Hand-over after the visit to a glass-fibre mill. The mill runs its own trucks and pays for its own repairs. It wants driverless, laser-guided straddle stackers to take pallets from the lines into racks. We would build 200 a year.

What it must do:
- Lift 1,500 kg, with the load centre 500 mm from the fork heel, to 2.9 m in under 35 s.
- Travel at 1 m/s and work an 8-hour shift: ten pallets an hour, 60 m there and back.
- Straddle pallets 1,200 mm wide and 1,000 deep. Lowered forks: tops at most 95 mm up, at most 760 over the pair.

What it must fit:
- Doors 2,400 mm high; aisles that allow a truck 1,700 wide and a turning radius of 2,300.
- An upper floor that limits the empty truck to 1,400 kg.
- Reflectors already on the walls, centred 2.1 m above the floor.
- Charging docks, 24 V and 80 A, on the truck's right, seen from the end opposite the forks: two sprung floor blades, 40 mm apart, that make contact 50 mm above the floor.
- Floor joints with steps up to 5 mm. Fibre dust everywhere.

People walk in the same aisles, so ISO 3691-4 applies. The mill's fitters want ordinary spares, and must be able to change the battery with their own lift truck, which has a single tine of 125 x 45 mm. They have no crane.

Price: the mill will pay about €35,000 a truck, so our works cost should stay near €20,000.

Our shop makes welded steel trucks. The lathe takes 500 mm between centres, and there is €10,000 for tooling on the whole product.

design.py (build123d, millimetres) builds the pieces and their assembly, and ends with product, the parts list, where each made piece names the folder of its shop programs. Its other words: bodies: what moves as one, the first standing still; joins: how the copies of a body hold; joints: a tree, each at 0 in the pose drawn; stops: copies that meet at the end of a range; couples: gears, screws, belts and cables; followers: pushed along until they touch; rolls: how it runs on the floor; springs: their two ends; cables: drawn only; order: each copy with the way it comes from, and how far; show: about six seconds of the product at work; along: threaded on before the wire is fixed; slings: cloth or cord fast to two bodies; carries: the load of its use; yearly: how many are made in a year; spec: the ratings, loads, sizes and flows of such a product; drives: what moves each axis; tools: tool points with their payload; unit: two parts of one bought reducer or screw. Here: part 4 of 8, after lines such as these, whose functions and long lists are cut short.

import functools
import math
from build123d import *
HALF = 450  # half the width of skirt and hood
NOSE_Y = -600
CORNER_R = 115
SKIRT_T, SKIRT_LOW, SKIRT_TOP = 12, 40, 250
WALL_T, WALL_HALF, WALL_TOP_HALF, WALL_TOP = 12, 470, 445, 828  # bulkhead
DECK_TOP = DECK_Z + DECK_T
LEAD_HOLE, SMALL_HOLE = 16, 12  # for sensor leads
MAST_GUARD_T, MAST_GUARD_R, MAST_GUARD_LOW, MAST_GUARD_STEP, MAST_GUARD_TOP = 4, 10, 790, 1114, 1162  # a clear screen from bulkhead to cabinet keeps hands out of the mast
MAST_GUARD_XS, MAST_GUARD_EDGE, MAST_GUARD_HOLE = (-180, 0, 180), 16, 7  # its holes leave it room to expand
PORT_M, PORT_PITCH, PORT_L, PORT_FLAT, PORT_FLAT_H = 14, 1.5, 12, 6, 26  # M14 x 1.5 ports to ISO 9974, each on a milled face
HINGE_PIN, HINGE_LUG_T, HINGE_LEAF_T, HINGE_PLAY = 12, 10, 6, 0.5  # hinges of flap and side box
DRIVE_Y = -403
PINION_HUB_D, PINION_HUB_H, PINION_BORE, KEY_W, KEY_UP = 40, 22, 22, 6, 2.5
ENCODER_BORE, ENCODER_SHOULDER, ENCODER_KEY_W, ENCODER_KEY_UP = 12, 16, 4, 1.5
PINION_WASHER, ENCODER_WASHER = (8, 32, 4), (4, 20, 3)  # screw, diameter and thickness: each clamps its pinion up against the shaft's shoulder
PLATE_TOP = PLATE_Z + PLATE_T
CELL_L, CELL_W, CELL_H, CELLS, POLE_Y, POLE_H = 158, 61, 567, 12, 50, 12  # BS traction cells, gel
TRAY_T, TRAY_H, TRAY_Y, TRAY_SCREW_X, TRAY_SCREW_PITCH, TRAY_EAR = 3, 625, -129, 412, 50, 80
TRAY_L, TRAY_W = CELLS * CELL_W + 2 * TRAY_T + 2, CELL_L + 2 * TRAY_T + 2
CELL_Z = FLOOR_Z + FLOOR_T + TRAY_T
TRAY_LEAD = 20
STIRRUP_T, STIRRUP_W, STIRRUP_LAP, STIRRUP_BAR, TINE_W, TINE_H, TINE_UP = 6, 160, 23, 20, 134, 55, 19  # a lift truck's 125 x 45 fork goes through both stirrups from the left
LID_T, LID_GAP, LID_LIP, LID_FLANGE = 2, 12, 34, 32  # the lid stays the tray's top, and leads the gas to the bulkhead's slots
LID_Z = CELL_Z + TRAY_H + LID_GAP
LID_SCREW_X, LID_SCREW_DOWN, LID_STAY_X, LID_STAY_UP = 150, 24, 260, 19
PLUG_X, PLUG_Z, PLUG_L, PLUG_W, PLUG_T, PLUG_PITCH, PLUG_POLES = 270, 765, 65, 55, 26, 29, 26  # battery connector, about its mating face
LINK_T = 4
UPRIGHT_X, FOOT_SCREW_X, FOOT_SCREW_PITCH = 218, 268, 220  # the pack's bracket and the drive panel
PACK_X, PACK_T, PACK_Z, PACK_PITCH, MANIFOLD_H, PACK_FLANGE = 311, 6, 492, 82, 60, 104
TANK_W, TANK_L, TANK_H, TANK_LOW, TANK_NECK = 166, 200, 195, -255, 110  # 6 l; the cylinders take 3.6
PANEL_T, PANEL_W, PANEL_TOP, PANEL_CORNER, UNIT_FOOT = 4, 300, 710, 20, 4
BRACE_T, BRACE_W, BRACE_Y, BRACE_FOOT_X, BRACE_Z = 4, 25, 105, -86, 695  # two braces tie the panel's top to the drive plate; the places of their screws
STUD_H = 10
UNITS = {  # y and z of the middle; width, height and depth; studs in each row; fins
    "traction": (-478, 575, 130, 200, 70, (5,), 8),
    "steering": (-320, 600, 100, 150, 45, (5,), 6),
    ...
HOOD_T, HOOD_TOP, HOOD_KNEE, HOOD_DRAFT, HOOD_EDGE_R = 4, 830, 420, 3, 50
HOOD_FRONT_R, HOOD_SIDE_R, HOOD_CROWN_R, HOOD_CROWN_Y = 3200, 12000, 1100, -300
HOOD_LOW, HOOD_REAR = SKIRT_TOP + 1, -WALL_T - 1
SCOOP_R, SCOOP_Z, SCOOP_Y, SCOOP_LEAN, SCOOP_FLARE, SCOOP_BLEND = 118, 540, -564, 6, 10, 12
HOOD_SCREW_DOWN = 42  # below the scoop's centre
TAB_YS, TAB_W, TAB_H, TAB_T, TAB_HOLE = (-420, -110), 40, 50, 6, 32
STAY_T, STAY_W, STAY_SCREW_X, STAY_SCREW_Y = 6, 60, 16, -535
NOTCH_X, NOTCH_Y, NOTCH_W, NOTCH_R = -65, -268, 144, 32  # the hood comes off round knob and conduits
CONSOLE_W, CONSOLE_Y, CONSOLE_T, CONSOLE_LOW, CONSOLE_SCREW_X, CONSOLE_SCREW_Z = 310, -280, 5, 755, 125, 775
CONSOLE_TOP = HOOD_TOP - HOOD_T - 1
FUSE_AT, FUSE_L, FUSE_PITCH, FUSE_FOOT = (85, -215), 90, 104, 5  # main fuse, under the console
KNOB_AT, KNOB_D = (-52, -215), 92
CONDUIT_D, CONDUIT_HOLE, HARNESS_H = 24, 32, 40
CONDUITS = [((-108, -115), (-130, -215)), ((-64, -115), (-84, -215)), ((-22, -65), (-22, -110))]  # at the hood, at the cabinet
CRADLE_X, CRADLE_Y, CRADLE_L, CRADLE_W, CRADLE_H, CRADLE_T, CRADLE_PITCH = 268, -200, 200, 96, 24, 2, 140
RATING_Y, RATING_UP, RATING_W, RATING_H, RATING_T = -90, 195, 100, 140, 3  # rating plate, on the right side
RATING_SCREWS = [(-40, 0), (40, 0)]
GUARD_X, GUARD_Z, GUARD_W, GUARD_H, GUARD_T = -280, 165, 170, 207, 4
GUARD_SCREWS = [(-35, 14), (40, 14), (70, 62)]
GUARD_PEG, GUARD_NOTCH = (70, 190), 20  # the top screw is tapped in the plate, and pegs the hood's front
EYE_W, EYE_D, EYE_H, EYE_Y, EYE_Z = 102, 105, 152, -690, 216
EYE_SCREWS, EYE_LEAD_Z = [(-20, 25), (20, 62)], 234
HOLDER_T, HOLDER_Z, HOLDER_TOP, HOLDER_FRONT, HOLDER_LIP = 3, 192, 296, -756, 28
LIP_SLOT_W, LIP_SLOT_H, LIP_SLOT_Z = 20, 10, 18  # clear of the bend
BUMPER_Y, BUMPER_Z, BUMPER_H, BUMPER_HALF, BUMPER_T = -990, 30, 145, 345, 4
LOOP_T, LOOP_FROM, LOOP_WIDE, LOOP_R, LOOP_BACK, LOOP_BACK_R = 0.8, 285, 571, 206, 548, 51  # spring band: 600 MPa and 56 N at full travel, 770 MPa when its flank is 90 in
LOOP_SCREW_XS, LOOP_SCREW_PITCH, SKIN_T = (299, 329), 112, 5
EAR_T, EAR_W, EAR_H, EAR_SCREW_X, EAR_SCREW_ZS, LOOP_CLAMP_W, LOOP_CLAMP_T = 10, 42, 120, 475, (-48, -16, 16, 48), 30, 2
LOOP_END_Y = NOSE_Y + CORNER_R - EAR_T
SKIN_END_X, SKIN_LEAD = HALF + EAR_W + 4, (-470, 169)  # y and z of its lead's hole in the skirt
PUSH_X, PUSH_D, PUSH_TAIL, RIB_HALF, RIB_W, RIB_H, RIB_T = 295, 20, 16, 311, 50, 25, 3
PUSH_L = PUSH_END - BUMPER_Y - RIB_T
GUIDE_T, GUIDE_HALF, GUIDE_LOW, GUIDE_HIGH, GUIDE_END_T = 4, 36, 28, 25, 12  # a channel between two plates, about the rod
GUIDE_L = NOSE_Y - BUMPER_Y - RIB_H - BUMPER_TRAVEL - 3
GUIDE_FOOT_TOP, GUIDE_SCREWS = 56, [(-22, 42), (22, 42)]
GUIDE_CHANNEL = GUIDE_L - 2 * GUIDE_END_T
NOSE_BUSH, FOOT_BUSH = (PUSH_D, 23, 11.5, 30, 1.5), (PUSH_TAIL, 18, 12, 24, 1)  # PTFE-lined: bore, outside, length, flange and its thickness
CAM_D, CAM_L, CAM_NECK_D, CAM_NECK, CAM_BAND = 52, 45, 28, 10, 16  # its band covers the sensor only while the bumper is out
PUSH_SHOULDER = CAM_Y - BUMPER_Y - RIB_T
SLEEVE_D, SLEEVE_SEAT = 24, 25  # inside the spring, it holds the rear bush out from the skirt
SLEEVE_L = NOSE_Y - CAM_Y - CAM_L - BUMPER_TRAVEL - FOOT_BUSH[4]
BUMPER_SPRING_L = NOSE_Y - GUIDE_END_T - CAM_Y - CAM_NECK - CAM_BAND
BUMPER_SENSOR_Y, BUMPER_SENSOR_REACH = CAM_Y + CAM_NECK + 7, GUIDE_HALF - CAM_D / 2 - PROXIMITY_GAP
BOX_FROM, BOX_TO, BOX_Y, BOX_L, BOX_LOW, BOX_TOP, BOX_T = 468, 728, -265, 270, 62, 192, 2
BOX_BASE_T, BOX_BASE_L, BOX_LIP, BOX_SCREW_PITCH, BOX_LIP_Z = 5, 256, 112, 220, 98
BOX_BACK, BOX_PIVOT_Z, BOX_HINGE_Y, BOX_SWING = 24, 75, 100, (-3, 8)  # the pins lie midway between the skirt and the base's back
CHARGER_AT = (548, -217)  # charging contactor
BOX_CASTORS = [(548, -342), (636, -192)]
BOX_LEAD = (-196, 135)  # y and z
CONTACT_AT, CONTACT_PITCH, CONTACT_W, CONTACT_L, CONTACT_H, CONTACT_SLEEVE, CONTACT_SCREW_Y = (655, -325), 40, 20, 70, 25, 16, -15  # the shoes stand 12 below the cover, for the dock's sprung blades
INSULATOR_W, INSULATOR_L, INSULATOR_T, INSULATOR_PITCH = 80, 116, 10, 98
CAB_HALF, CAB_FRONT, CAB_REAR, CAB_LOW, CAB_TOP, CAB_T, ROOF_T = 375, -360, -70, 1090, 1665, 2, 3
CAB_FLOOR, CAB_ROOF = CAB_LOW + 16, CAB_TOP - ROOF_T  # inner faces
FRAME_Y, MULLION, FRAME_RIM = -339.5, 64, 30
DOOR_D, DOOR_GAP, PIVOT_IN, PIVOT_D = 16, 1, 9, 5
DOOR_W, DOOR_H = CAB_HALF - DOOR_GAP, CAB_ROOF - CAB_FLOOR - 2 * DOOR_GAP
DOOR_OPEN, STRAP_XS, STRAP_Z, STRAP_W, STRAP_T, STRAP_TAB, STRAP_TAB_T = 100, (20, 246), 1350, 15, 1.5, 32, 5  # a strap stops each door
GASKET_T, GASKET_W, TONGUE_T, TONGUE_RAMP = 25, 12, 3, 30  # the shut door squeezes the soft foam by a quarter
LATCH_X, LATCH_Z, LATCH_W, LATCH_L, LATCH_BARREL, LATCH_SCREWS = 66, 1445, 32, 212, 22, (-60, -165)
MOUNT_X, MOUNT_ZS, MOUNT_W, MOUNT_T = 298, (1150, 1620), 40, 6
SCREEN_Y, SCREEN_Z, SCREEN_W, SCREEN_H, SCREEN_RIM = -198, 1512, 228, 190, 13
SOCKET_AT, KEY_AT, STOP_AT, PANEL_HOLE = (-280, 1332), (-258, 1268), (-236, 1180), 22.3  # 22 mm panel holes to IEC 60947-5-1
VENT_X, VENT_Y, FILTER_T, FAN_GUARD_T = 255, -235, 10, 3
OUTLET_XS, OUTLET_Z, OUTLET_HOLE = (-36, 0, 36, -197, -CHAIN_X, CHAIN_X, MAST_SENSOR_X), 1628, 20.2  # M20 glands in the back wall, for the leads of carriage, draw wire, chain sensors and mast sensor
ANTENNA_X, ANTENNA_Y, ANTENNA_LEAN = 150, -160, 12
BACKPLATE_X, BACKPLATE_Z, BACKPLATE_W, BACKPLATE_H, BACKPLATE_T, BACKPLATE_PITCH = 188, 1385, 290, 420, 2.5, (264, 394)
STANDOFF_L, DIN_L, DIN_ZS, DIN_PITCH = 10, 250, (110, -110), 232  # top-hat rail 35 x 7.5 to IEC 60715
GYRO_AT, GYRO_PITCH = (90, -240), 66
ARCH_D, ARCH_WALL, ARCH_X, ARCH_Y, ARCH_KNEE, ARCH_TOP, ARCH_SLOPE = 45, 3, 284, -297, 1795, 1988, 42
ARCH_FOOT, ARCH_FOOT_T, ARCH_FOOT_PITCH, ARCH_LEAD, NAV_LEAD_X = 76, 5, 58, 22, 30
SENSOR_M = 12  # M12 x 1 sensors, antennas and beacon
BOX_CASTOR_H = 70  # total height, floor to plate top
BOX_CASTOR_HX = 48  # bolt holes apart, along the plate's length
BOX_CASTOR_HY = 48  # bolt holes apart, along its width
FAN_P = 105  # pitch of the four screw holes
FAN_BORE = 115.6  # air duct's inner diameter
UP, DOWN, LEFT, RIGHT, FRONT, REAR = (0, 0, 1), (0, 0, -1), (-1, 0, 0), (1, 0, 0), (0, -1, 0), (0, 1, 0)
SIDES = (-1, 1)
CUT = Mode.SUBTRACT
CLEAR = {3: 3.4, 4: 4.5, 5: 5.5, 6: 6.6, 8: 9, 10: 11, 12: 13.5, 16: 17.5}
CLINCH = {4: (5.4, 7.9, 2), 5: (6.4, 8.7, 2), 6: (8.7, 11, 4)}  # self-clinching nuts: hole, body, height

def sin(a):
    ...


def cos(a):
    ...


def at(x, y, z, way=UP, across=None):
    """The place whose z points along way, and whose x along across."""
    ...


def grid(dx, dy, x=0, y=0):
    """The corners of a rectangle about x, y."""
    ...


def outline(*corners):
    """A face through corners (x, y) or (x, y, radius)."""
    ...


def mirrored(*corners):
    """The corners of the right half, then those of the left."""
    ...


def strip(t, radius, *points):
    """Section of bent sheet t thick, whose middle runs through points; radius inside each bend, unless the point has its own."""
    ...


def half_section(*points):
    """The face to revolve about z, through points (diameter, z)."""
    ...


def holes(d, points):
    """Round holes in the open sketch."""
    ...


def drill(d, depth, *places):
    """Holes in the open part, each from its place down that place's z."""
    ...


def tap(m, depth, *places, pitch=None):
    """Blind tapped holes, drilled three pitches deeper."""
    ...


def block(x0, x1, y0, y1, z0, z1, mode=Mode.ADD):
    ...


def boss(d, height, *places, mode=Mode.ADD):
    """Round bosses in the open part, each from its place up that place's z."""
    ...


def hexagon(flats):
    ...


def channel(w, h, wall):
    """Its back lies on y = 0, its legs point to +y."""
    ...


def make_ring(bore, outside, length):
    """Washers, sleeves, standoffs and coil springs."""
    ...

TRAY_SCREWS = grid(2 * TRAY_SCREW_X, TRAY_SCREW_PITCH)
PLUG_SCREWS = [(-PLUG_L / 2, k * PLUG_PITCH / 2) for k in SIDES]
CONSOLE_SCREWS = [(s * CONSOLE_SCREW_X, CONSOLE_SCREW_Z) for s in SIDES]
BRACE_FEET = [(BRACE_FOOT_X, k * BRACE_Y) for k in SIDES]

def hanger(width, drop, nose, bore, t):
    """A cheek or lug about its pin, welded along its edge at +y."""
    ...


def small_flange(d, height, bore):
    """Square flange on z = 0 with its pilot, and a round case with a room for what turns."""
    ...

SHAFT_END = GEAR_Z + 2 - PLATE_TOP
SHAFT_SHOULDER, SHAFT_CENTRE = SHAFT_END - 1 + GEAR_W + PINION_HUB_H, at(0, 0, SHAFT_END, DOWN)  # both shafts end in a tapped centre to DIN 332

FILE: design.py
def make_steering_output():
    """With the planet carrier."""
    with BuildPart() as shaft:
        revolve(half_section((0, SHAFT_END), (PINION_BORE - 2, SHAFT_END), (PINION_BORE - 0.01, SHAFT_END + 1), (PINION_BORE - 0.01, SHAFT_SHOULDER), (30, SHAFT_SHOULDER), (30, 30.1), (64, 30.1), (64, 49.9), (0, 49.9)), Axis.Z)
        block(0, PINION_BORE / 2 + KEY_UP, -KEY_W / 2, KEY_W / 2, SHAFT_END + 2, SHAFT_SHOULDER - 2)
        tap(PINION_WASHER[0], 19, SHAFT_CENTRE)
    return shaft.part


def make_steering_stator():
    with BuildPart() as stator:
        block(-30, 30, -30, 30, 120, 250)
        chamfer(stator.edges().filter_by(Axis.Z), 7)
        block(-12, 12, 28, 46, 205, 235)
        boss(14.1, 110, Pos(0, 0, 120), mode=CUT)
        boss(35, 76, Pos(0, 0, 137), mode=CUT)
    return stator.part


def make_steering_rotor():
    with BuildPart() as rotor:
        revolve(half_section((0, 50.5), (14, 50.5), (14, 137.1), (34, 137.1), (34, 212.9), (14, 212.9), (14, 228), (0, 228)), Axis.Z)
    return rotor.part


def make_angle_encoder():
    with BuildPart() as case:
        add(small_flange(58, 72, ENCODER_SHOULDER))
        boss(14, 14, Pos(0, 0, 72))
    return case.part


def make_angle_encoder_shaft():
    d = ENCODER_BORE - 0.01
    with BuildPart() as shaft:
        revolve(half_section((0, SHAFT_END), (d - 1, SHAFT_END), (d, SHAFT_END + 0.5), (d, SHAFT_SHOULDER), (ENCODER_SHOULDER, SHAFT_SHOULDER), (ENCODER_SHOULDER, 30.1), (38, 30.1), (38, 49.9), (0, 49.9)), Axis.Z)
        block(0, ENCODER_BORE / 2 + ENCODER_KEY_UP, -ENCODER_KEY_W / 2, ENCODER_KEY_W / 2, SHAFT_END + 14, SHAFT_SHOULDER - 2)
        tap(ENCODER_WASHER[0], 10, SHAFT_CENTRE)
    return shaft.part


# ---- Battery, power pack and drive panel


def make_tray_floor():
    with BuildPart() as floor:
        with BuildSketch():
            RectangleRounded(TRAY_L + 6, TRAY_W + 6, 4)
            RectangleRounded(2 * TRAY_SCREW_X + 32, TRAY_EAR, 4)
            holes(CLEAR[8], TRAY_SCREWS)
        extrude(amount=TRAY_T)
    return floor.part


def make_tray_wall():
    """One side and one end, with holes for a lead and for air."""
    x, y = (TRAY_L - TRAY_T) / 2, (TRAY_W - TRAY_T) / 2
    with BuildPart() as wall:
        extrude(strip(TRAY_T, TRAY_T, (TRAY_T / 2 - x, -y), (x, -y), (x, y + TRAY_T / 2)), TRAY_H)
        drill(TRAY_LEAD, TRAY_T, *[at(TRAY_L / 2, k * POLE_Y, POLE_Z + 7, RIGHT) for k in SIDES])
        drill(5, TRAY_T, *[at(k * LID_SCREW_X, -TRAY_W / 2, LID_Z - LID_SCREW_DOWN - CELL_Z, FRONT) for k in SIDES])
    return wall.part


def make_tray_stirrup():
    """Welded outside an end of the tray, whose rim is y = 0."""
    with BuildPart() as stirrup:
        with BuildSketch():
            add(outline(*mirrored((STIRRUP_W / 2, -STIRRUP_LAP, 3), (STIRRUP_W / 2, TINE_UP + TINE_H + STIRRUP_BAR, 16))))
            with Locations((0, TINE_UP + TINE_H / 2)):
                RectangleRounded(TINE_W, TINE_H, 4, mode=CUT)
        extrude(amount=STIRRUP_T)
    return stirrup.part


def make_battery_lid():
    """About the battery's middle; it lies between the stirrups. A lip shuts it in front, and its rear flange is screwed to the bulkhead."""
    t, front, rear = LID_T, -(TRAY_W + LID_T) / 2, -WALL_T - TRAY_Y - LID_T / 2
    with BuildPart() as lid:
        extrude(Plane.YZ * strip(t, t, (front, -LID_LIP), (front, t / 2), (rear, t / 2), (rear, LID_FLANGE)), TRAY_L / 2 - 2, both=True)
        drill(CLEAR[5], t, *[at(s * LID_SCREW_X, front - t / 2, -LID_SCREW_DOWN, FRONT) for s in SIDES])
        drill(CLEAR[8], t, *[at(s * LID_STAY_X, rear + t / 2, LID_STAY_UP, REAR) for s in SIDES])
    return lid.part


def make_battery_socket():
    """Lies on z = 0, and ends at x = 0."""
    with BuildPart() as socket:
        block(-PLUG_L, 0, -PLUG_W / 2, PLUG_W / 2, 0, PLUG_T)
        fillet(socket.edges().filter_by(Axis.X), 3)
        block(-24, 0, 3 - PLUG_W / 2, PLUG_W / 2 - 3, 3, PLUG_T - 3, CUT)
        drill(CLEAR[6], PLUG_T, *[Pos(x, y, PLUG_T) for x, y in PLUG_SCREWS])
    return socket.part


def make_battery_plug():
    with BuildPart() as plug:
        block(0, PLUG_L - 10, -PLUG_W / 2, PLUG_W / 2, 1, PLUG_T - 1)
        fillet(plug.edges().filter_by(Axis.X), 3)
        block(-23, 0, 3 - PLUG_W / 2, PLUG_W / 2 - 3, 3, PLUG_T - 3)
    return plug.part


def make_cell():
    with BuildPart() as cell:
        block(0.1 - CELL_W / 2, CELL_W / 2 - 0.1, -CELL_L / 2, CELL_L / 2, 0, CELL_H)
        fillet(cell.edges().filter_by(Axis.Z), 4)
        boss(30, POLE_H, *[Pos(0, k * POLE_Y, CELL_H) for k in SIDES])
        drill(10, 20, *[Pos(0, k * POLE_Y, CELL_H + POLE_H) for k in SIDES])
        drill(30, 10, Pos(0, 0, CELL_H))
    return cell.part


def make_cell_valve():
    with BuildPart() as valve:
        revolve(half_section((0, -8), (30, -8), (30, 0), (34, 0), (34, 8, 2), (0, 8)), Axis.Z)
    return valve.part


def make_cell_link():
    with BuildPart() as link:
        with BuildSketch():
            SlotCenterToCenter(CELL_W, 28)
            holes(10.5, [(k * CELL_W / 2, 0) for k in SIDES])
        extrude(amount=LINK_T)
    return link.part


def make_cable_lug(m):
    """The barrel lies toward +y."""
    with BuildPart() as lug:
        with BuildSketch():
            Circle(m + 1)
            Rectangle(1.4 * m, 2.4 * m, align=(Align.CENTER, Align.MIN))
            holes(m + 0.5, [(0, 0)])
        extrude(amount=LINK_T)
        boss(1.4 * m, 16, at(0, 2.2 * m, 0.7 * m, REAR))
    return lug.part


def make_pole_screw():
    with BuildPart() as screw:
        revolve(half_section((0, -18), (10, -18), (10, 0), (38, 0), (38, 18, 5), (0, 18)), Axis.Z)
        extrude(Pos(0, 0, 18) * hexagon(8), -6, mode=CUT)
    return screw.part


def upright(t, radius, width, top):
    """An angle on the deck: its back on x = 0, its foot toward +x."""
    with BuildPart() as angle:
        extrude(Plane.XZ * strip(t, radius, (FOOT_SCREW_X - UPRIGHT_X + 22, t / 2), (t / 2, t / 2), (t / 2, top - DECK_TOP)), width / 2, both=True)
        drill(CLEAR[8], t, *[Pos(FOOT_SCREW_X - UPRIGHT_X, k * FOOT_SCREW_PITCH / 2, t) for k in SIDES])
    return angle.part


def make_pack_bracket():
    with BuildPart() as bracket:
        add(upright(PACK_T, 8, FOOT_SCREW_PITCH + 36, PACK_Z + MANIFOLD_H / 2))
        drill(CLEAR[10], PACK_T, *[at(0, k * PACK_PITCH / 2, PACK_Z - DECK_TOP, LEFT) for k in SIDES])
    return bracket.part


PACK_BOLTS = [Pos(x, y, MANIFOLD_H / 2) for x, y in grid(PACK_FLANGE, PACK_FLANGE)]


def make_pack_manifold():
    """With pump, check, relief and lowering valves; about the pack's axis."""
    back = UPRIGHT_X + PACK_T - PACK_X
    with BuildPart() as manifold:
        block(back, 68, -65, 65, -MANIFOLD_H / 2, MANIFOLD_H / 2)
        chamfer(manifold.edges().filter_by(Axis.Z).group_by(Axis.X)[-1], 12)
        boss(TANK_NECK, 16, at(0, 0, -MANIFOLD_H / 2, DOWN))
        boss(36, 55, at(0, -65, 0, FRONT))  # lowering valve's coil
        boss(18, 22, at(-45, -65, 0, FRONT))  # relief valve
        drill(10, 20, *[at(back, k * PACK_PITCH / 2, 0, LEFT) for k in SIDES])
        drill(PORT_M, PORT_L + 3, at(35, 65, 0, REAR))
        drill(6, 12, *PACK_BOLTS)
    return manifold.part


def make_pack_tank():
    with BuildPart() as tank:
        block(-TANK_W / 2, TANK_W / 2, -TANK_L / 2, TANK_L / 2, TANK_LOW, TANK_LOW + TANK_H)
        fillet(tank.edges().filter_by(Axis.Z), 20)
        fillet(tank.edges().group_by(Axis.Z)[0], 12)
        boss(116, -MANIFOLD_H / 2 - TANK_LOW, Pos(0, 0, TANK_LOW))
        boss(124, 12, Pos(0, 0, -MANIFOLD_H / 2 - 14))  # the band that clamps its neck
        drill(TANK_NECK, 16, Pos(0, 0, -MANIFOLD_H / 2))
        boss(30, 24, Pos(50, 17 - TANK_L / 2, TANK_LOW + TANK_H))  # filler and breather
    return tank.part


def make_pack_motor():
    with BuildPart() as motor:
        revolve(half_section((0, MANIFOLD_H / 2), (116, MANIFOLD_H / 2), (116, 190), (122, 190), (122, 222, 10), (0, 222)), Axis.Z)
        with BuildSketch(Plane.XY.offset(MANIFOLD_H / 2)):
            RectangleRounded(PACK_FLANGE + 18, PACK_FLANGE + 18, 9)
            holes(CLEAR[6], grid(PACK_FLANGE, PACK_FLANGE))
        extrude(amount=6)
        boss(12, 18, *[at(k * 18, 52, 170, REAR) for k in SIDES])
    return motor.part


def unit_holes(name):
    """A unit's fixing holes, about its middle."""
    w, h = UNITS[name][2:4]
    return grid(w - 16, h - 14) if w > 80 else [(0, k * (h - 14) / 2) for k in SIDES]


def unit_studs(name):
    _, _, w, h, _, rows, _ = UNITS[name]
    return [[((k + 0.5) * w / count - w / 2, h / 2 - 32 - 33 * row) for k in range(count)] for row, count in enumerate(rows)]


def make_drive_panel():
    """Heat sink for the drives. It stands on the left, turned half round."""
    with BuildPart() as panel:
        add(upright(PANEL_T, 5, PANEL_W, PANEL_TOP))
        chamfer(panel.edges().filter_by(Axis.X).group_by(Axis.Z)[-1], PANEL_CORNER)
        drill(CLEAR[6], PANEL_T, *[at(0, y, BRACE_Z - DECK_TOP, LEFT) for _, y in BRACE_FEET])
        drill(CLINCH[5][0], PANEL_T, *[at(0, DRIVE_Y - y - u, z + v - DECK_TOP, LEFT) for name, (y, z, *_) in UNITS.items() for u, v in unit_holes(name)])
    return panel.part


def make_panel_brace():
    """Stands on the drive plate, about the steering axis."""
    t, back, top = BRACE_T, BRACE_T / 2 - UPRIGHT_X, BRACE_Z - PLATE_TOP
    with BuildPart() as brace:
        extrude(Plane.XZ * strip(t, t, (BRACE_FOOT_X + 12, t / 2), (BRACE_FOOT_X - 20, t / 2), (back, top - 22), (back, top + 12)), BRACE_W / 2, both=True)
        drill(CLEAR[6], t, Pos(BRACE_FOOT_X, 0, t), at(-UPRIGHT_X, 0, top, LEFT))
    return brace.part


@functools.cache
def make_panel_unit(name):
    """A bought unit on its foot plate, with a row of terminal studs or sockets on its face."""
    _, _, w, h, d, _, fins = UNITS[name]
    with BuildPart() as unit:
        block(-w / 2, w / 2, -h / 2, h / 2, 0, UNIT_FOOT)
        block(-w / 2, w / 2, 15 - h / 2, h / 2 - 15, 0, d)
        fillet(unit.edges().filter_by(Axis.Y).group_by(Axis.Z)[-1], 5)
        for k in range(fins):
            block((k + 0.7) * w / (fins + 1) - w / 2, (k + 1.3) * w / (fins + 1) - w / 2, 15 - h / 2, h / 2 - 70, d - 8, d, CUT)
        boss(12, STUD_H, *[Pos(x, y, d) for row in unit_studs(name) for x, y in row])
        drill(CLEAR[5], UNIT_FOOT, *[Pos(x, y, UNIT_FOOT) for x, y in unit_holes(name)])
    return unit.part


# ---- Hood


def hood_flank(out, radius, inset, low):
    """Half a profile: straight with draft up to the knee, then leaning in on an arc."""
    lean, high = Vector(cos(HOOD_DRAFT), sin(HOOD_DRAFT)), HOOD_TOP + 70
    knee = Vector(out - (HOOD_KNEE - SKIRT_TOP) * lean.Y / lean.X, HOOD_KNEE) - lean * inset
    centre = knee - lean * (radius - inset)
    top = Vector(centre.X + math.sqrt((radius - inset) ** 2 - (high - centre.Y) ** 2), high)
    with BuildSketch() as flank:
        with BuildLine():
            Polyline(top, (-400, high), (-400, low), (knee.X + (knee.Y - low) * lean.Y / lean.X, low), knee)
            TangentArc(knee, top, tangent=(-lean.Y, lean.X))
        make_face()
    return flank.sketch


SCOOP_FLOOR = Plane((0, SCOOP_Y, SCOOP_Z), RIGHT, (0, -cos(SCOOP_LEAN), sin(SCOOP_LEAN)))


def hood_scoop(inset):
    """The U-shaped hollow in the hood's front, with walls at 45 degrees; about its centre, on its floor."""
    out, rise, r = 50, 520, SCOOP_R + inset * math.tan(math.radians(22.5))
    wall = Plane.XZ * outline((0, -inset), (r, -inset, SCOOP_BLEND + inset), (r + out + inset, out), (0, out))
    with BuildPart() as scoop:
        revolve(Rot(0, 0, 180 + SCOOP_FLARE) * wall, Axis.Z, 180 - 2 * SCOOP_FLARE)
        side = extrude(Rot(0, 0, -SCOOP_FLARE) * wall, rise, dir=(sin(SCOOP_FLARE), cos(SCOOP_FLARE), 0))
        mirror(side, Plane.YZ)
        extrude(Pos(0, 0, -inset) * outline((0, 0), *mirrored((rise * sin(SCOOP_FLARE), rise * cos(SCOOP_FLARE)))), out + inset)
    return scoop.part


@functools.cache
def hood_body(inset, low, rear):
    """The hood as a solid, inset from its outer skin, down to low and back to rear."""
    with BuildPart() as body:
        extrude(Plane((0, 0, 0), FRONT, LEFT) * hood_flank(-NOSE_Y, HOOD_FRONT_R, inset, low), HALF + 50, both=True)
        with BuildSketch(Plane.YZ):
            with Locations((HOOD_CROWN_Y, HOOD_TOP - HOOD_CROWN_R)):
                Circle(HOOD_CROWN_R - inset)
            add(outline((HOOD_CROWN_Y, low), (rear, low), (rear, HOOD_TOP - inset), (HOOD_CROWN_Y, HOOD_TOP - inset)))
            add(outline((2 * NOSE_Y, low), (rear, low), (rear, 2 * HOOD_TOP), (2 * NOSE_Y, 2 * HOOD_TOP)), mode=Mode.INTERSECT)
        extrude(amount=HALF + 50, both=True, mode=Mode.INTERSECT)
        with BuildSketch(Plane.XZ):
            add(hood_flank(HALF, HOOD_SIDE_R, inset, low))
            split(bisect_by=Plane.YZ)
            mirror(about=Plane.YZ)
        extrude(amount=2 * HALF, both=True, mode=Mode.INTERSECT)
        fillet([e for e in body.edges() if e.center().Y < NOSE_Y + 100 and abs(e.center().X) > HALF - 100 and e.bounding_box().size.Z > 100], CORNER_R - inset)
        crown = [e for f in body.faces() if f.normal_at().Z > 0.9 for e in f.edges()]
        fillet([e for e in crown if e.center().Y < rear - 1 and (abs(e.center().X) > HALF / 2 or e.center().Y < NOSE_Y + 100)], HOOD_EDGE_R - inset)
        add(SCOOP_FLOOR * hood_scoop(inset), mode=CUT)
        fillet(body.edges(Select.NEW), SCOOP_BLEND - inset)
    return body.part


def hood_side(side, y, up, inset):
    """A place on the hood's side, up from its rim, looking outward."""
    out = Vector(side * cos(HOOD_DRAFT), 0, sin(HOOD_DRAFT))
    return at(*(Vector(side * HALF, y, SKIRT_TOP) + Vector(-side * sin(HOOD_DRAFT), 0, cos(HOOD_DRAFT)) * up - out * inset), tuple(out), (0, side, 0))


HOOD_SCREWS = [hood_side(s, y, TAB_HOLE, 0) for s in SIDES for y in TAB_YS] + [Location(SCOOP_FLOOR) * Pos(0, -HOOD_SCREW_DOWN)]
CRADLE_SCREWS = [(CRADLE_X + k * CRADLE_PITCH / 2, CRADLE_Y) for k in SIDES]
RATING_AT = hood_side(1, RATING_Y, RATING_UP, 0)


def make_hood():
    with BuildPart() as hood:
        add(hood_body(0, HOOD_LOW, HOOD_REAR))
        add(hood_body(HOOD_T, SKIRT_TOP - 20, HOOD_REAR + 20), mode=CUT)
        drill(CLEAR[6], 2 * HOOD_T, *[place * Pos(0, 0, 1) for place in HOOD_SCREWS])
        extrude(Pos(NOTCH_X, 0, HOOD_TOP) * outline(*mirrored((NOTCH_W / 2, NOTCH_Y, NOTCH_R), (NOTCH_W / 2, 0))), -2 * HOOD_T, mode=CUT)
        drill(CLEAR[5], HOOD_T, *[Pos(x, y, HOOD_TOP) for x, y in CRADLE_SCREWS])
        drill(CLEAR[4], 2 * HOOD_T, *[RATING_AT * Pos(x, y, 1) for x, y in RATING_SCREWS])
        drill(CLEAR[6], 4 * HOOD_T, at(GUARD_X + GUARD_PEG[0], NOSE_Y, GUARD_Z + GUARD_PEG[1], FRONT))
    return hood.part


def make_rating_plate():
    with BuildPart() as plate:
        with BuildSketch():
            RectangleRounded(RATING_W, RATING_H, 6)
            holes(CLEAR[4], RATING_SCREWS)
        extrude(amount=RATING_T)
    return plate.part


def make_hood_tab():
    """About its hole."""
    with BuildPart() as tab:
        with BuildSketch():
            add(outline(*mirrored((TAB_W / 2, 0.5 - TAB_HOLE), (TAB_W / 2, TAB_H - TAB_HOLE, 8))))
            holes(6, [(0, 0)])
        extrude(amount=TAB_T)
    return tab.part


def make_hood_stay():
    """Stands on the drive plate, about the steering axis, and leans as the scoop's floor does."""
    seat = Pos(0, -DRIVE_Y, -PLATE_TOP) * HOOD_SCREWS[-1] * Pos(0, 0, -HOOD_T)
    top = (seat * Pos(0, 22, -STAY_T / 2)).position
    heel = top.Y - (top.Z - STAY_T / 2) * sin(SCOOP_LEAN) / cos(SCOOP_LEAN)
    with BuildPart() as stay:
        extrude(Plane.YZ * strip(STAY_T, STAY_T, (STAY_SCREW_Y - DRIVE_Y + 14, STAY_T / 2), (heel, STAY_T / 2), (top.Y, top.Z)), STAY_W / 2, both=True)
        drill(CLEAR[6], STAY_T, *[Pos(s * STAY_SCREW_X, STAY_SCREW_Y - DRIVE_Y, STAY_T) for s in SIDES])
        drill(6, STAY_T, seat)
    return stay.part


FUSE_SCREWS = [(k * FUSE_PITCH / 2, 0) for k in SIDES]


def make_console():
    """A shelf on the bulkhead, under the hood's notch; it carries disconnect, main fuse and the conduits' sockets."""
    t, back = CONSOLE_T, -WALL_T - CONSOLE_T / 2
    with BuildPart() as console:
        extrude(Plane.YZ * strip(t, t, (CONSOLE_Y, CONSOLE_TOP - t / 2), (back, CONSOLE_TOP - t / 2), (back, CONSOLE_LOW)), CONSOLE_W / 2, both=True)
        drill(22.5, t, Pos(*KNOB_AT, CONSOLE_TOP), *[Pos(*low, CONSOLE_TOP) for low, _ in CONDUITS])
        drill(5, t, *[Pos(FUSE_AT[0] + x, FUSE_AT[1], CONSOLE_TOP) for x, _ in FUSE_SCREWS])
        drill(CLEAR[8], t, *[at(x, -WALL_T, z, REAR) for x, z in CONSOLE_SCREWS])
    return console.part


def make_harness_plug():
    """Ends a conduit; it is screwed onto its socket."""
    with BuildPart() as plug:
        revolve(half_section((22, 5), (30, 5), (30, 20), (28, 22), (28, HARNESS_H, 2), (0, HARNESS_H), (0, 5), (15.8, 5), (15.8, 12), (22, 12)), Axis.Z)
    return plug.part


def make_main_fuse():
    """Holder with its lid; a lead goes in at each end."""
    with BuildPart() as fuse:
        block(-FUSE_L / 2, FUSE_L / 2, -20, 20, 0, 38)
        fillet(fuse.edges().group_by(Axis.Z)[-1], 4)
        block(-FUSE_PITCH / 2 - 8, FUSE_PITCH / 2 + 8, -12, 12, 0, FUSE_FOOT)
        drill(CLEAR[5], FUSE_FOOT, *[Pos(x, y, FUSE_FOOT) for x, y in FUSE_SCREWS])
    return fuse.part


def make_disconnect():
    """Battery disconnect; its neck stands through the console, whose top is z = 0."""
    with BuildPart() as switch:
        block(-34, 34, -30, 30, -CONSOLE_T - 66, -CONSOLE_T)
        fillet(switch.edges().filter_by(Axis.Z), 6)
        boss(22, CONSOLE_T + 8, Pos(0, 0, -CONSOLE_T))
        boss(10, 30, Pos(0, 0, 0))
        boss(12, 14, *[at(k * 34, 0, -50, (k, 0, 0)) for k in SIDES])
    return switch.part


def make_disconnect_knob():
    with BuildPart() as knob:
        revolve(half_section((KNOB_D - 8, 11), (KNOB_D, 11), (KNOB_D, 36, 10), (0, 36), (0, 31), (10, 31), (10, 18), (KNOB_D - 8, 18)), Axis.Z)
    return knob.part


def make_cradle():
    y = (CRADLE_W - CRADLE_T) / 2
    with BuildPart() as cradle:
        extrude(Plane.YZ * strip(CRADLE_T, CRADLE_T, (-y, CRADLE_H), (-y, CRADLE_T / 2), (y, CRADLE_T / 2), (y, CRADLE_H)), CRADLE_L / 2, both=True)
        drill(CLEAR[5], CRADLE_T, *[Pos(k * CRADLE_PITCH / 2, 0, CRADLE_T) for k in SIDES])
    return cradle.part


def make_pendant():
    """Hand control, lying on its back."""
    with BuildPart() as pendant:
        extrude(Plane.XZ * outline((-98, 0, 4), (112, 0, 4), (112, 49, 4), (-8, 49), (-2, 78, 4), (-84, 91, 4)), CRADLE_W / 2 - CRADLE_T - 1, both=True)
        chamfer(pendant.edges().group_by(Axis.Y)[0] + pendant.edges().group_by(Axis.Y)[-1], 3)
        block(-80, 80, -8, 8, 0, 4, CUT)  # clears the cradle's screws
    return pendant.part


def make_jog_wheel():
    with BuildPart() as wheel:
        revolve(half_section((0, 0), (44, 0), (44, 18, 5), (0, 18)), Axis.Z)
    return wheel.part


def make_cord_sleeve():
    with BuildPart() as sleeve:
        extrude(hexagon(22), 10)
        revolve(half_section((0, 10), (19, 10), (19, 24), (11, 62), (0, 62)), Axis.Z)
    return sleeve.part


# ---- Safety scanner


def make_guard_plate():
    with BuildPart() as plate:
        with BuildSketch():
            RectangleRounded(GUARD_W, GUARD_H, 8, align=(Align.CENTER, Align.MIN))
            holes(CLEAR[8], GUARD_SCREWS)
            holes(SMALL_HOLE, [(0, EYE_LEAD_Z - GUARD_Z)])
            holes(5, [GUARD_PEG])
            RectangleRounded(GUARD_NOTCH, 2 * GUARD_NOTCH, 3, mode=CUT)
        extrude(amount=GUARD_T)
    return plate.part


def make_scanner_holder():
    """A trough about the scanner's axis, with a lip in front."""
    x, low, back, front = (EYE_W + HOLDER_T) / 2, HOLDER_T / 2, NOSE_Y - GUARD_T - EYE_Y, HOLDER_FRONT - EYE_Y
    with BuildPart() as holder:
        extrude(Plane.XZ.offset(-back) * strip(HOLDER_T, HOLDER_T, (-x, HOLDER_TOP - HOLDER_Z), (-x, low), (x, low), (x, HOLDER_TOP - HOLDER_Z)), back - front - 4 * HOLDER_T)
        extrude(Plane.YZ * strip(HOLDER_T, HOLDER_T, (0, low), (front + low, low), (front + low, HOLDER_LIP)), EYE_W / 2 - HOLDER_T, both=True)
        drill(CLEAR[5], EYE_W + 2 * HOLDER_T, *[at(x + low, y, EYE_Z - HOLDER_Z + z, RIGHT) for y, z in EYE_SCREWS])
        with BuildSketch(Plane.XZ.offset(-front)):
            with Locations((0, LIP_SLOT_Z)):
                SlotOverall(LIP_SLOT_W, LIP_SLOT_H)
        extrude(amount=-HOLDER_T, mode=CUT)
    return holder.part


def make_safety_scanner():
    with BuildPart() as scanner:
        extrude(outline(*mirrored((EYE_W / 2, -EYE_D / 2, 14), (EYE_W / 2, EYE_D / 2, 5))), 86)
        boss(38, 1.5, at(0, -EYE_D / 2, 42, FRONT))
        block(-5, 5, -EYE_D / 2 - 1, 0, 64, 84)  # status display
        drill(5, 10, *[at(s * EYE_W / 2, y, z, (s, 0, 0)) for s in SIDES for y, z in EYE_SCREWS])
    return scanner.part


def make_scanner_optics():
    with BuildPart() as optics:
        revolve(half_section((0, 86), (96, 86), (96, 94), (78, 96), (96, EYE_H - 12), (100, EYE_H - 12), (100, EYE_H, 4), (0, EYE_H)), Axis.Z)
        block(-36, 36, 20, EYE_D / 2, 86, EYE_H - 2)
    return optics.part


# ---- Bumper

LOOP_SCREWS = [screw for x in LOOP_SCREW_XS for screw in grid(2 * x, LOOP_SCREW_PITCH)]


def make_bumper_plate():
    with BuildPart() as plate:
        with BuildSketch():
            RectangleRounded(2 * BUMPER_HALF, BUMPER_H, 5)
            holes(CLEAR[8], [(x, 0) for x in (-PUSH_X, 0, PUSH_X)])
            holes(CLEAR[6], LOOP_SCREWS)
        extrude(amount=BUMPER_T)
    return plate.part


def make_bumper_rib():
    """Along z."""
    with BuildPart() as rib:
        extrude(channel(RIB_W, RIB_H, RIB_T), RIB_HALF, both=True)
        drill(CLEAR[8], RIB_T, *[at(0, 0, z, FRONT) for z in (-PUSH_X, 0, PUSH_X)])
    return rib.part


def loop_band(t, out, start, end):
    """Section of a band t thick, whose middle lies out from the loop's, from x = start on the plate to x = end at the skirt."""
    front, back = BUMPER_Y + LOOP_T / 2, LOOP_END_Y - LOOP_T / 2
    lean = (LOOP_BACK - LOOP_WIDE) / (back - front)
    shift, grow = out * math.hypot(1, lean), out + (LOOP_T - t) / 2
    return strip(t, LOOP_R + grow, (start, front - out), (LOOP_WIDE + shift - out * lean, front - out), (LOOP_BACK + shift + out * lean, back + out, LOOP_BACK_R + grow), (end, back + out))


def make_bumper_loop():
    """The right one, about its mid-height; turned over it is the left. It is fast at both ends, and bows out as the plate gives."""
    with BuildPart() as loop:
        extrude(loop_band(LOOP_T, 0, LOOP_FROM, EAR_SCREW_X - LOOP_CLAMP_W / 2), BUMPER_H / 2, both=True)
        with BuildSketch(Plane.XZ.offset(-BUMPER_Y)):
            RectangleRounded(2 * RIB_HALF + 4, RIB_W + 4, 3)
        extrude(amount=-LOOP_T, mode=CUT)
        drill(CLEAR[6], LOOP_T, *[at(x, BUMPER_Y, z, FRONT) for x, z in LOOP_SCREWS if x > 0], *[at(EAR_SCREW_X, LOOP_END_Y, z, REAR) for z in EAR_SCREW_ZS])
    return loop.part


def make_loop_skin():
    """The loop's yellow face is a contact strip: a touch anywhere on corner or flank stops the truck."""
    with BuildPart() as skin:
        extrude(loop_band(SKIN_T, (LOOP_T + SKIN_T) / 2, BUMPER_HALF + 1, SKIN_END_X), BUMPER_H / 2, both=True)
    return skin.part


def make_bumper_ear():
    """Welded to the skirt along x = 0."""
    with BuildPart() as ear:
        with BuildSketch():
            add(outline((0, -EAR_H / 2), (EAR_W, -EAR_H / 2, 5), (EAR_W, EAR_H / 2, 5), (0, EAR_H / 2)))
            holes(6, [(EAR_SCREW_X - HALF, z) for z in EAR_SCREW_ZS])
        extrude(amount=EAR_T / 2, both=True)
    return ear.part


def make_loop_clamp():
    with BuildPart() as clamp:
        with BuildSketch():
            RectangleRounded(LOOP_CLAMP_W, BUMPER_H - 5, 3)
            holes(CLEAR[6], [(0, z) for z in EAR_SCREW_ZS])
        extrude(amount=LOOP_CLAMP_T)
    return clamp.part


def make_push_rod():
    """Its shoulder drives the cam."""
    with BuildPart() as rod:
        revolve(half_section((0, 0), (PUSH_D, 0), (PUSH_D, PUSH_SHOULDER), (PUSH_TAIL, PUSH_SHOULDER), (PUSH_TAIL, PUSH_L - 1), (PUSH_TAIL - 2, PUSH_L), (0, PUSH_L)), Axis.Z)
        tap(8, 18, at(0, 0, 0, DOWN))
    return rod.part


def make_bumper_guide():
    """About its middle, at the rod's height; with a thread for the sensor in each wall, it serves either side."""
    t, half, low = GUIDE_T, GUIDE_HALF - GUIDE_T / 2, -GUIDE_T / 2 - GUIDE_LOW
    with BuildPart() as guide:
        extrude(Plane.XZ * strip(t, t, (-half, GUIDE_HIGH), (-half, low), (half, low), (half, GUIDE_HIGH)), GUIDE_CHANNEL / 2, both=True)
        drill(SENSOR_M, t, *[at(s * GUIDE_HALF, BUMPER_SENSOR_Y - NOSE_Y + GUIDE_L / 2, 0, (s, 0, 0)) for s in SIDES])
    return guide.part


def guide_end(top, seat, screws=()):
    """About the rod."""
    with BuildPart() as end:
        with BuildSketch():
            add(outline(*mirrored((GUIDE_HALF, -GUIDE_LOW - GUIDE_T, 4), (GUIDE_HALF, top, 4))))
            holes(seat, [(0, 0)])
            for screw in screws:
                holes(CLEAR[8], [screw])
        extrude(amount=GUIDE_END_T / 2, both=True)
    return end.part


def make_guide_foot():
    return guide_end(GUIDE_FOOT_TOP, SLEEVE_SEAT, GUIDE_SCREWS)


def make_guide_nose():
    return guide_end(GUIDE_HIGH + 4, NOSE_BUSH[1])


def make_guide_sleeve():
    """Pressed into the foot, and backed by the skirt on z = 0; the cam ends its travel on the bush in its mouth."""
    seat, bore = SLEEVE_SEAT + 0.04, FOOT_BUSH[1]
    with BuildPart() as sleeve:
        revolve(half_section((bore, 0), (seat, 0), (seat, GUIDE_END_T - 1), (SLEEVE_D, GUIDE_END_T), (SLEEVE_D, SLEEVE_L), (bore, SLEEVE_L)), Axis.Z)
    return sleeve.part


def make_bumper_cam():
    """A neck that rests on the front bush, a band for the sensor, and a spigot in the spring."""
    bore, seat = PUSH_TAIL + 0.1, CAM_NECK + CAM_BAND
    with BuildPart() as cam:
        revolve(half_section((bore, 0), (CAM_NECK_D, 0), (CAM_NECK_D, CAM_NECK), (CAM_D, CAM_NECK), (CAM_D, seat), (SLEEVE_D, seat), (SLEEVE_D, CAM_L - 1), (SLEEVE_D - 2, CAM_L), (bore, CAM_L)), Axis.Z)
        drill(6, CAM_D / 2, at(CAM_D / 2, 0, CAM_NECK + CAM_BAND / 2, RIGHT))
    return cam.part


def make_bumper_spring():
    return make_ring(25, 29.4, BUMPER_SPRING_L)


# ---- Side box. Base and cover are drawn from the skirt's side, about the box's middle.

BOX_CASTOR_HOLES = grid(BOX_CASTOR_HX, BOX_CASTOR_HY)

def make_side_box_base():
    t, lip, back = BOX_BASE_T, BOX_TO - HALF - BOX_T, BOX_BACK + BOX_BASE_T / 2
    x, y, floor = CONTACT_AT[0] - HALF, CONTACT_AT[1] - BOX_Y, BOX_CASTOR_H + BOX_BASE_T
    with BuildPart() as base:
        extrude(Plane.XZ * strip(t, 5, (back, BOX_TOP - BOX_T), (back, floor - t / 2), (lip - t / 2, floor - t / 2), (lip - t / 2, BOX_LIP)), BOX_BASE_L / 2, both=True)
        block(x - INSULATOR_W / 2 + 4, x + INSULATOR_W / 2 - 4, y - CONTACT_L / 2 - 5, y + CONTACT_L / 2 + 5, 0, floor, CUT)
        drill(5, t, *[Pos(x, y + k * INSULATOR_PITCH / 2, floor) for k in SIDES])
        drill(5, t, *[Pos(CHARGER_AT[0] - HALF + v, CHARGER_AT[1] - BOX_Y, floor) for _, v in unit_holes("contactor")])
        drill(5, t, *[Pos(a + u - HALF, b + v - BOX_Y, floor) for a, b in BOX_CASTORS for u, v in BOX_CASTOR_HOLES])
        drill(CONDUIT_HOLE + 16, t, at(BOX_BACK, BOX_LEAD[0] - BOX_Y, BOX_LEAD[1], LEFT))
        drill(5, t, *[at(lip, k * BOX_SCREW_PITCH / 2, BOX_LIP_Z, RIGHT) for k in SIDES])
    return base.part


def make_box_lug():
    return hanger(24, BOX_BACK / 2, BOX_BACK / 2 - 1.5, HINGE_PIN, HINGE_LUG_T)


def make_box_ear():
    """About its pin, welded to the base's back; its heel and its toe meet the skirt at the ends of the swing."""
    half, heel, toe = BOX_BACK / 2, -32, 60
    low, high = (((v * sin(a) - half) / cos(a), v) for v, a in zip((heel, toe), BOX_SWING))
    with BuildPart() as ear:
        with BuildSketch():
            add(outline(low, (half, heel, 12), (half, toe), high, (low[0], 0)))
            holes(HINGE_PIN, [(0, 0)])
        extrude(amount=HINGE_LEAF_T)
    return ear.part


def make_side_box_cover():
    t, y, top, near, far = BOX_T, (BOX_L - BOX_T) / 2, BOX_TOP - BOX_T / 2, BOX_FROM - HALF, BOX_TO - HALF
    with BuildPart() as cover:
        extrude(Plane.YZ.offset(near) * strip(t, t, (-y, BOX_LOW), (-y, top), (y, top), (y, BOX_LOW)), far - near - 2 * t)
        extrude(Plane.XZ * strip(t, t, (near, top), (far - t / 2, top), (far - t / 2, BOX_LOW)), BOX_L / 2 - 2 * t, both=True)
        drill(CLEAR[5], t, *[at(far, k * BOX_SCREW_PITCH / 2, BOX_LIP_Z, RIGHT) for k in SIDES])
    return cover.part


def make_insulator():
    with BuildPart() as insulator:
        with BuildSketch():
            RectangleRounded(INSULATOR_W, INSULATOR_L, 5)
            holes(CLEAR[5], [(0, k * INSULATOR_PITCH / 2) for k in SIDES] + [(k * CONTACT_PITCH / 2, CONTACT_SCREW_Y) for k in SIDES])
            holes(CONTACT_SLEEVE + 0.5, [(k * CONTACT_PITCH / 2, 0) for k in SIDES])
        extrude(amount=INSULATOR_T)
    return insulator.part


def make_contact_shoe():
    """Its ends are bevelled to ride onto the dock's blades; it hangs under z = 0."""
    with BuildPart() as shoe:
        extrude(Plane.YZ * outline(*mirrored((CONTACT_L / 2, 0), (CONTACT_L / 2 - CONTACT_H, -CONTACT_H))), CONTACT_W / 2, both=True)
        tap(8, 14, Pos(0, 0, 0))
        tap(5, 12, Pos(0, CONTACT_SCREW_Y, 0))
    return shoe.part


def make_contact_sleeve():
    """Carries the current through the insulator, clamped between lug and shoe."""
    return make_ring(8.5, CONTACT_SLEEVE, INSULATOR_T)


# ---- Cabinet

SCREEN_SCREWS = grid(SCREEN_W - SCREEN_RIM, SCREEN_H - 60, SCREEN_Y, SCREEN_Z)
BACKPLATE_SCREWS = grid(*BACKPLATE_PITCH)
FAN_SCREWS = grid(FAN_P, FAN_P)
PIVOTS = [(s * (CAB_HALF - PIVOT_IN), CAB_FRONT + PIVOT_IN) for s in SIDES]
GYRO_SCREWS = [(GYRO_AT[0] + k * GYRO_PITCH / 2, GYRO_AT[1]) for k in SIDES]
RAIL_SCREWS = [(k * DIN_PITCH / 2, z) for z in DIN_ZS for k in SIDES]
ARCH_SCREWS = grid(ARCH_FOOT_PITCH, ARCH_FOOT_PITCH)
BACKPLATE_Y = CAB_REAR - STANDOFF_L - BACKPLATE_T  # its front face


def make_cabinet_shell():
    """Back and sides; drawn from the cabinet's underside."""
    x, y, low = CAB_HALF - CAB_T / 2, CAB_REAR - CAB_T / 2, CAB_LOW
    with BuildPart() as shell:
        extrude(strip(CAB_T, CAB_T, (-x, FRAME_Y), (-x, y), (x, y), (x, FRAME_Y)), CAB_ROOF - low)
        block(CAB_HALF - CAB_T, CAB_HALF, SCREEN_Y - SCREEN_W / 2 + SCREEN_RIM, SCREEN_Y + SCREEN_W / 2 - SCREEN_RIM, SCREEN_Z - low - SCREEN_H / 2 + SCREEN_RIM, SCREEN_Z - low + SCREEN_H / 2 - SCREEN_RIM, CUT)
        drill(CLEAR[4], CAB_T, *[at(CAB_HALF, b, z - low, RIGHT) for b, z in SCREEN_SCREWS])
        drill(PANEL_HOLE, CAB_T, *[at(CAB_HALF, b, z - low, RIGHT) for b, z in (SOCKET_AT, KEY_AT, STOP_AT)], at(-CAB_HALF, STOP_AT[0], STOP_AT[1] - low, LEFT))
        block(CAB_HALF - CAB_T, CAB_HALF, KEY_AT[0] - 1.6, KEY_AT[0] + 1.6, KEY_AT[1] - low, KEY_AT[1] - low + 13, CUT)  # the key switch's notch
        drill(CLEAR[6], CAB_T, *[at(s * MOUNT_X, CAB_REAR, z - low, REAR) for s in SIDES for z in MOUNT_ZS])
        drill(7.1, CAB_T, *[at(s * BACKPLATE_X + u, CAB_REAR, BACKPLATE_Z + v - low, REAR) for s in SIDES for u, v in BACKPLATE_SCREWS])
        drill(OUTLET_HOLE, CAB_T, *[at(x, CAB_REAR, OUTLET_Z - low, REAR) for x in OUTLET_XS])
        drill(CLINCH[5][0], CAB_T, *[at(x, CAB_REAR, MAST_GUARD_TOP - MAST_GUARD_EDGE - low, REAR) for x in MAST_GUARD_XS])
    return shell.part


def make_cabinet_floor():
    """Its top is z = 0; the lip shows under the doors."""
    t, half = ROOF_T, CAB_HALF - CAB_T
    with BuildPart() as floor:
        extrude(Plane.YZ * strip(t, t, (CAB_FRONT - t / 2, CAB_LOW - CAB_FLOOR), (CAB_FRONT - t / 2, -t / 2), (CAB_REAR - CAB_T, -t / 2)), half, both=True)
        chamfer(floor.edges().filter_by(Axis.Z).group_by(Axis.Y)[-1], 3)
        drill(PIVOT_D, t, *[Pos(x, y, 0) for x, y in PIVOTS])
        drill(FAN_BORE - 4, t, *[Pos(s * VENT_X, VENT_Y, 0) for s in SIDES])
        drill(CLEAR[4], t, *[Pos(u - VENT_X, VENT_Y + v, 0) for u, v in FAN_SCREWS])
        drill(CLINCH[4][0], t, *[Pos(u + VENT_X, VENT_Y + v, 0) for u, v in FAN_SCREWS])
        drill(CLINCH[4][0], t, *[Pos(x, y, 0) for x, y in GYRO_SCREWS])
        drill(CONDUIT_HOLE, t, *[Pos(*high, 0) for _, high in CONDUITS])
    return floor.part


def make_cabinet_roof():
    with BuildPart() as roof:
        with BuildSketch():
            add(outline(*mirrored((CAB_HALF, CAB_FRONT, 4), (CAB_HALF, CAB_REAR, 4))))
            holes(PIVOT_D, PIVOTS)
            holes(ARCH_LEAD, [(s * ARCH_X, ARCH_Y) for s in SIDES])
            holes(CLINCH[6][0], [(s * ARCH_X + u, ARCH_Y + v) for s in SIDES for u, v in ARCH_SCREWS])
            holes(SENSOR_M + 0.2, [(s * ANTENNA_X, ANTENNA_Y) for s in SIDES])
        extrude(amount=ROOF_T)
    return roof.part


def make_door_frame():
    half, high = CAB_HALF - CAB_T, CAB_ROOF - CAB_FLOOR
    with BuildPart() as frame:
        with BuildSketch():
            Rectangle(2 * half, high)
            with Locations(*[(s * BACKPLATE_X, 0) for s in SIDES]):
                RectangleRounded(2 * BACKPLATE_X - MULLION - 10, high - 2 * FRAME_RIM - 10, 8, mode=CUT)
        extrude(amount=CAB_T)
    return frame.part


def door(side):
    """A pan about its pivot, at mid-height; the free edge lies toward -side."""
    t, face, rear = CAB_T, CAB_T / 2 - PIVOT_IN, DOOR_D - PIVOT_IN
    hinge, free, top = side * (PIVOT_IN - t / 2), side * (PIVOT_IN - DOOR_W + t / 2), (DOOR_H - t) / 2
    with BuildPart() as pan:
        extrude(strip(t, t, (hinge, rear), (hinge, face), (free, face), (free, rear)), DOOR_H / 2 - 2 * t, both=True)
        extrude(Plane.YZ.offset((hinge + free) / 2) * strip(t, t, (rear, -top), (face, -top), (face, top), (rear, top)), DOOR_W / 2 - 2 * t, both=True)
        drill(PIVOT_D + 0.4, DOOR_H, Pos(0, 0, DOOR_H / 2))
    return pan.part


def make_left_door():
    return door(-1)


DOOR_MID = (CAB_FLOOR + CAB_ROOF) / 2


def make_right_door():
    x, z = LATCH_X - PIVOTS[1][0], LATCH_Z - DOOR_MID
    with BuildPart() as pan:
        add(door(1))
        drill(PANEL_HOLE, CAB_T, at(x, -PIVOT_IN, z, FRONT))
        drill(CLEAR[5], CAB_T, *[at(x, -PIVOT_IN, z + down, FRONT) for down in LATCH_SCREWS])
    return pan.part


def make_door_strip():
    """On the left door's free edge; the right door shuts over it."""
    with BuildPart() as meeting:
        with BuildSketch():
            Rectangle(14, DOOR_H - 16)
        extrude(amount=CAB_T)
    return meeting.part


def make_door_gasket():
    """Drawn free; the frame squeezes it."""
    w, h = 2 * BACKPLATE_X - MULLION + 2 * GASKET_W, DOOR_H - 2 * FRAME_RIM + 2 * GASKET_W + 2
    with BuildPart() as gasket:
        with BuildSketch():
            RectangleRounded(w, h, GASKET_W + 4)
            RectangleRounded(w - 2 * GASKET_W, h - 2 * GASKET_W, 4, mode=CUT)
        extrude(amount=GASKET_T)
    return gasket.part


def make_strap_tab():
    """About its hole; welded along the edge at -y."""
    with BuildPart() as tab:
        with BuildSketch():
            add(outline(*mirrored((15, -STRAP_TAB), (15, 10, 5))))
            holes(5, [(0, 0)])
        extrude(amount=STRAP_TAB_T)
    return tab.part


STRAP_ENDS = [Vector(STRAP_XS[0], FRAME_Y + CAB_T + STRAP_TAB), Vector(STRAP_XS[1], CAB_FRONT + CAB_T + STRAP_TAB)]  # on the frame, and on the right door


def make_door_strap():
    """Webbing, as it hangs behind the shut door; it is taut when the door is open."""
    span, pivot = (STRAP_ENDS[1] - STRAP_ENDS[0]).length, Vector(PIVOTS[1])
    taut = (pivot + (STRAP_ENDS[1] - pivot).rotate(Axis.Z, DOOR_OPEN) - STRAP_ENDS[0]).length
    t, low = STRAP_T, STRAP_T / 2 - math.sqrt(((taut - span) / 2 + 30) ** 2 - 30**2)
    with BuildPart() as strap:
        extrude(Plane.XZ * strip(t, t, (-10, t / 2), (20, t / 2), (50, low), (span - 50, low), (span - 20, t / 2), (span + 10, t / 2)), STRAP_W / 2, both=True)
        drill(CLEAR[5], t, Pos(0, 0, t), Pos(span, 0, t))
    return strap.part


CAM_SEAT = FRAME_Y + CAB_T - CAB_FRONT  # from the door's face to the back of the frame


def make_latch_body():
    """Escutcheon on z = 0, about the spindle."""
    with BuildPart() as body:
        with BuildSketch():
            with Locations((0, 27)):
                RectangleRounded(LATCH_W, LATCH_L, 4, align=(Align.CENTER, Align.MAX))
        extrude(amount=9)
        boss(LATCH_BARREL, CAM_SEAT - 0.2, Pos(0, 0, 0.2 - CAM_SEAT))
        drill(12.1, 9 + CAM_SEAT, Pos(0, 0, 9))
        drill(5, 8, *[at(0, down, 0, DOWN) for down in LATCH_SCREWS])
    return body.part


def make_latch_handle():
    with BuildPart() as handle:
        extrude(Pos(0, 0, 9.1) * outline(*mirrored((10, -176, 3), (10, -30), (14, -26), (14, 22, 4))), 8)
        boss(12, 10 + CAM_SEAT, Pos(0, 0, -CAM_SEAT))
        block(-4, 4, -4, 4, -CAM_SEAT - 2.8, -CAM_SEAT)
        drill(5, 12, at(0, 0, -CAM_SEAT - 2.8, DOWN))
    return handle.part


def make_latch_tongue():
    """Its leading edge is bent back to a ramp, which draws the door onto its gasket."""
    t = TONGUE_T
    with BuildPart() as tongue:
        extrude(Plane.YZ.offset(-48) * strip(t, t, (-12, t / 2), (12, t / 2), (12 + 17 * cos(TONGUE_RAMP), t / 2 - 17 * sin(TONGUE_RAMP))), 60)
        block(-4.1, 4.1, -4.1, 4.1, 0, t, CUT)
    return tongue.part


def make_touch_panel():
    """Bezel on z = 0."""
    w, h = SCREEN_W / 2 - SCREEN_RIM - 0.5, SCREEN_H / 2 - SCREEN_RIM - 0.5
    with BuildPart() as panel:
        with BuildSketch():
            RectangleRounded(SCREEN_W, SCREEN_H, 6)
        extrude(amount=8)
        block(-w, w, -h, h, -34, 0)
        block(-w, w, -h, h, 7, 8, CUT)
        drill(4, 7, *[at(y - SCREEN_Y, z - SCREEN_Z, 0, DOWN) for y, z in SCREEN_SCREWS])
    return panel.part


def make_touch_glass():
    w, h = SCREEN_W / 2 - SCREEN_RIM - 2, SCREEN_H / 2 - SCREEN_RIM - 2
    with BuildPart() as glass:
        block(-w, w, -h, h, 7, 8)
    return glass.part


def make_panel_socket():
    with BuildPart() as socket:
        revolve(half_section((0, -16), (22, -16), (22, 0), (32, 0), (32, 3), (22, 3), (22, 12), (16, 12), (16, 4), (0, 4)), Axis.Z)
    return socket.part
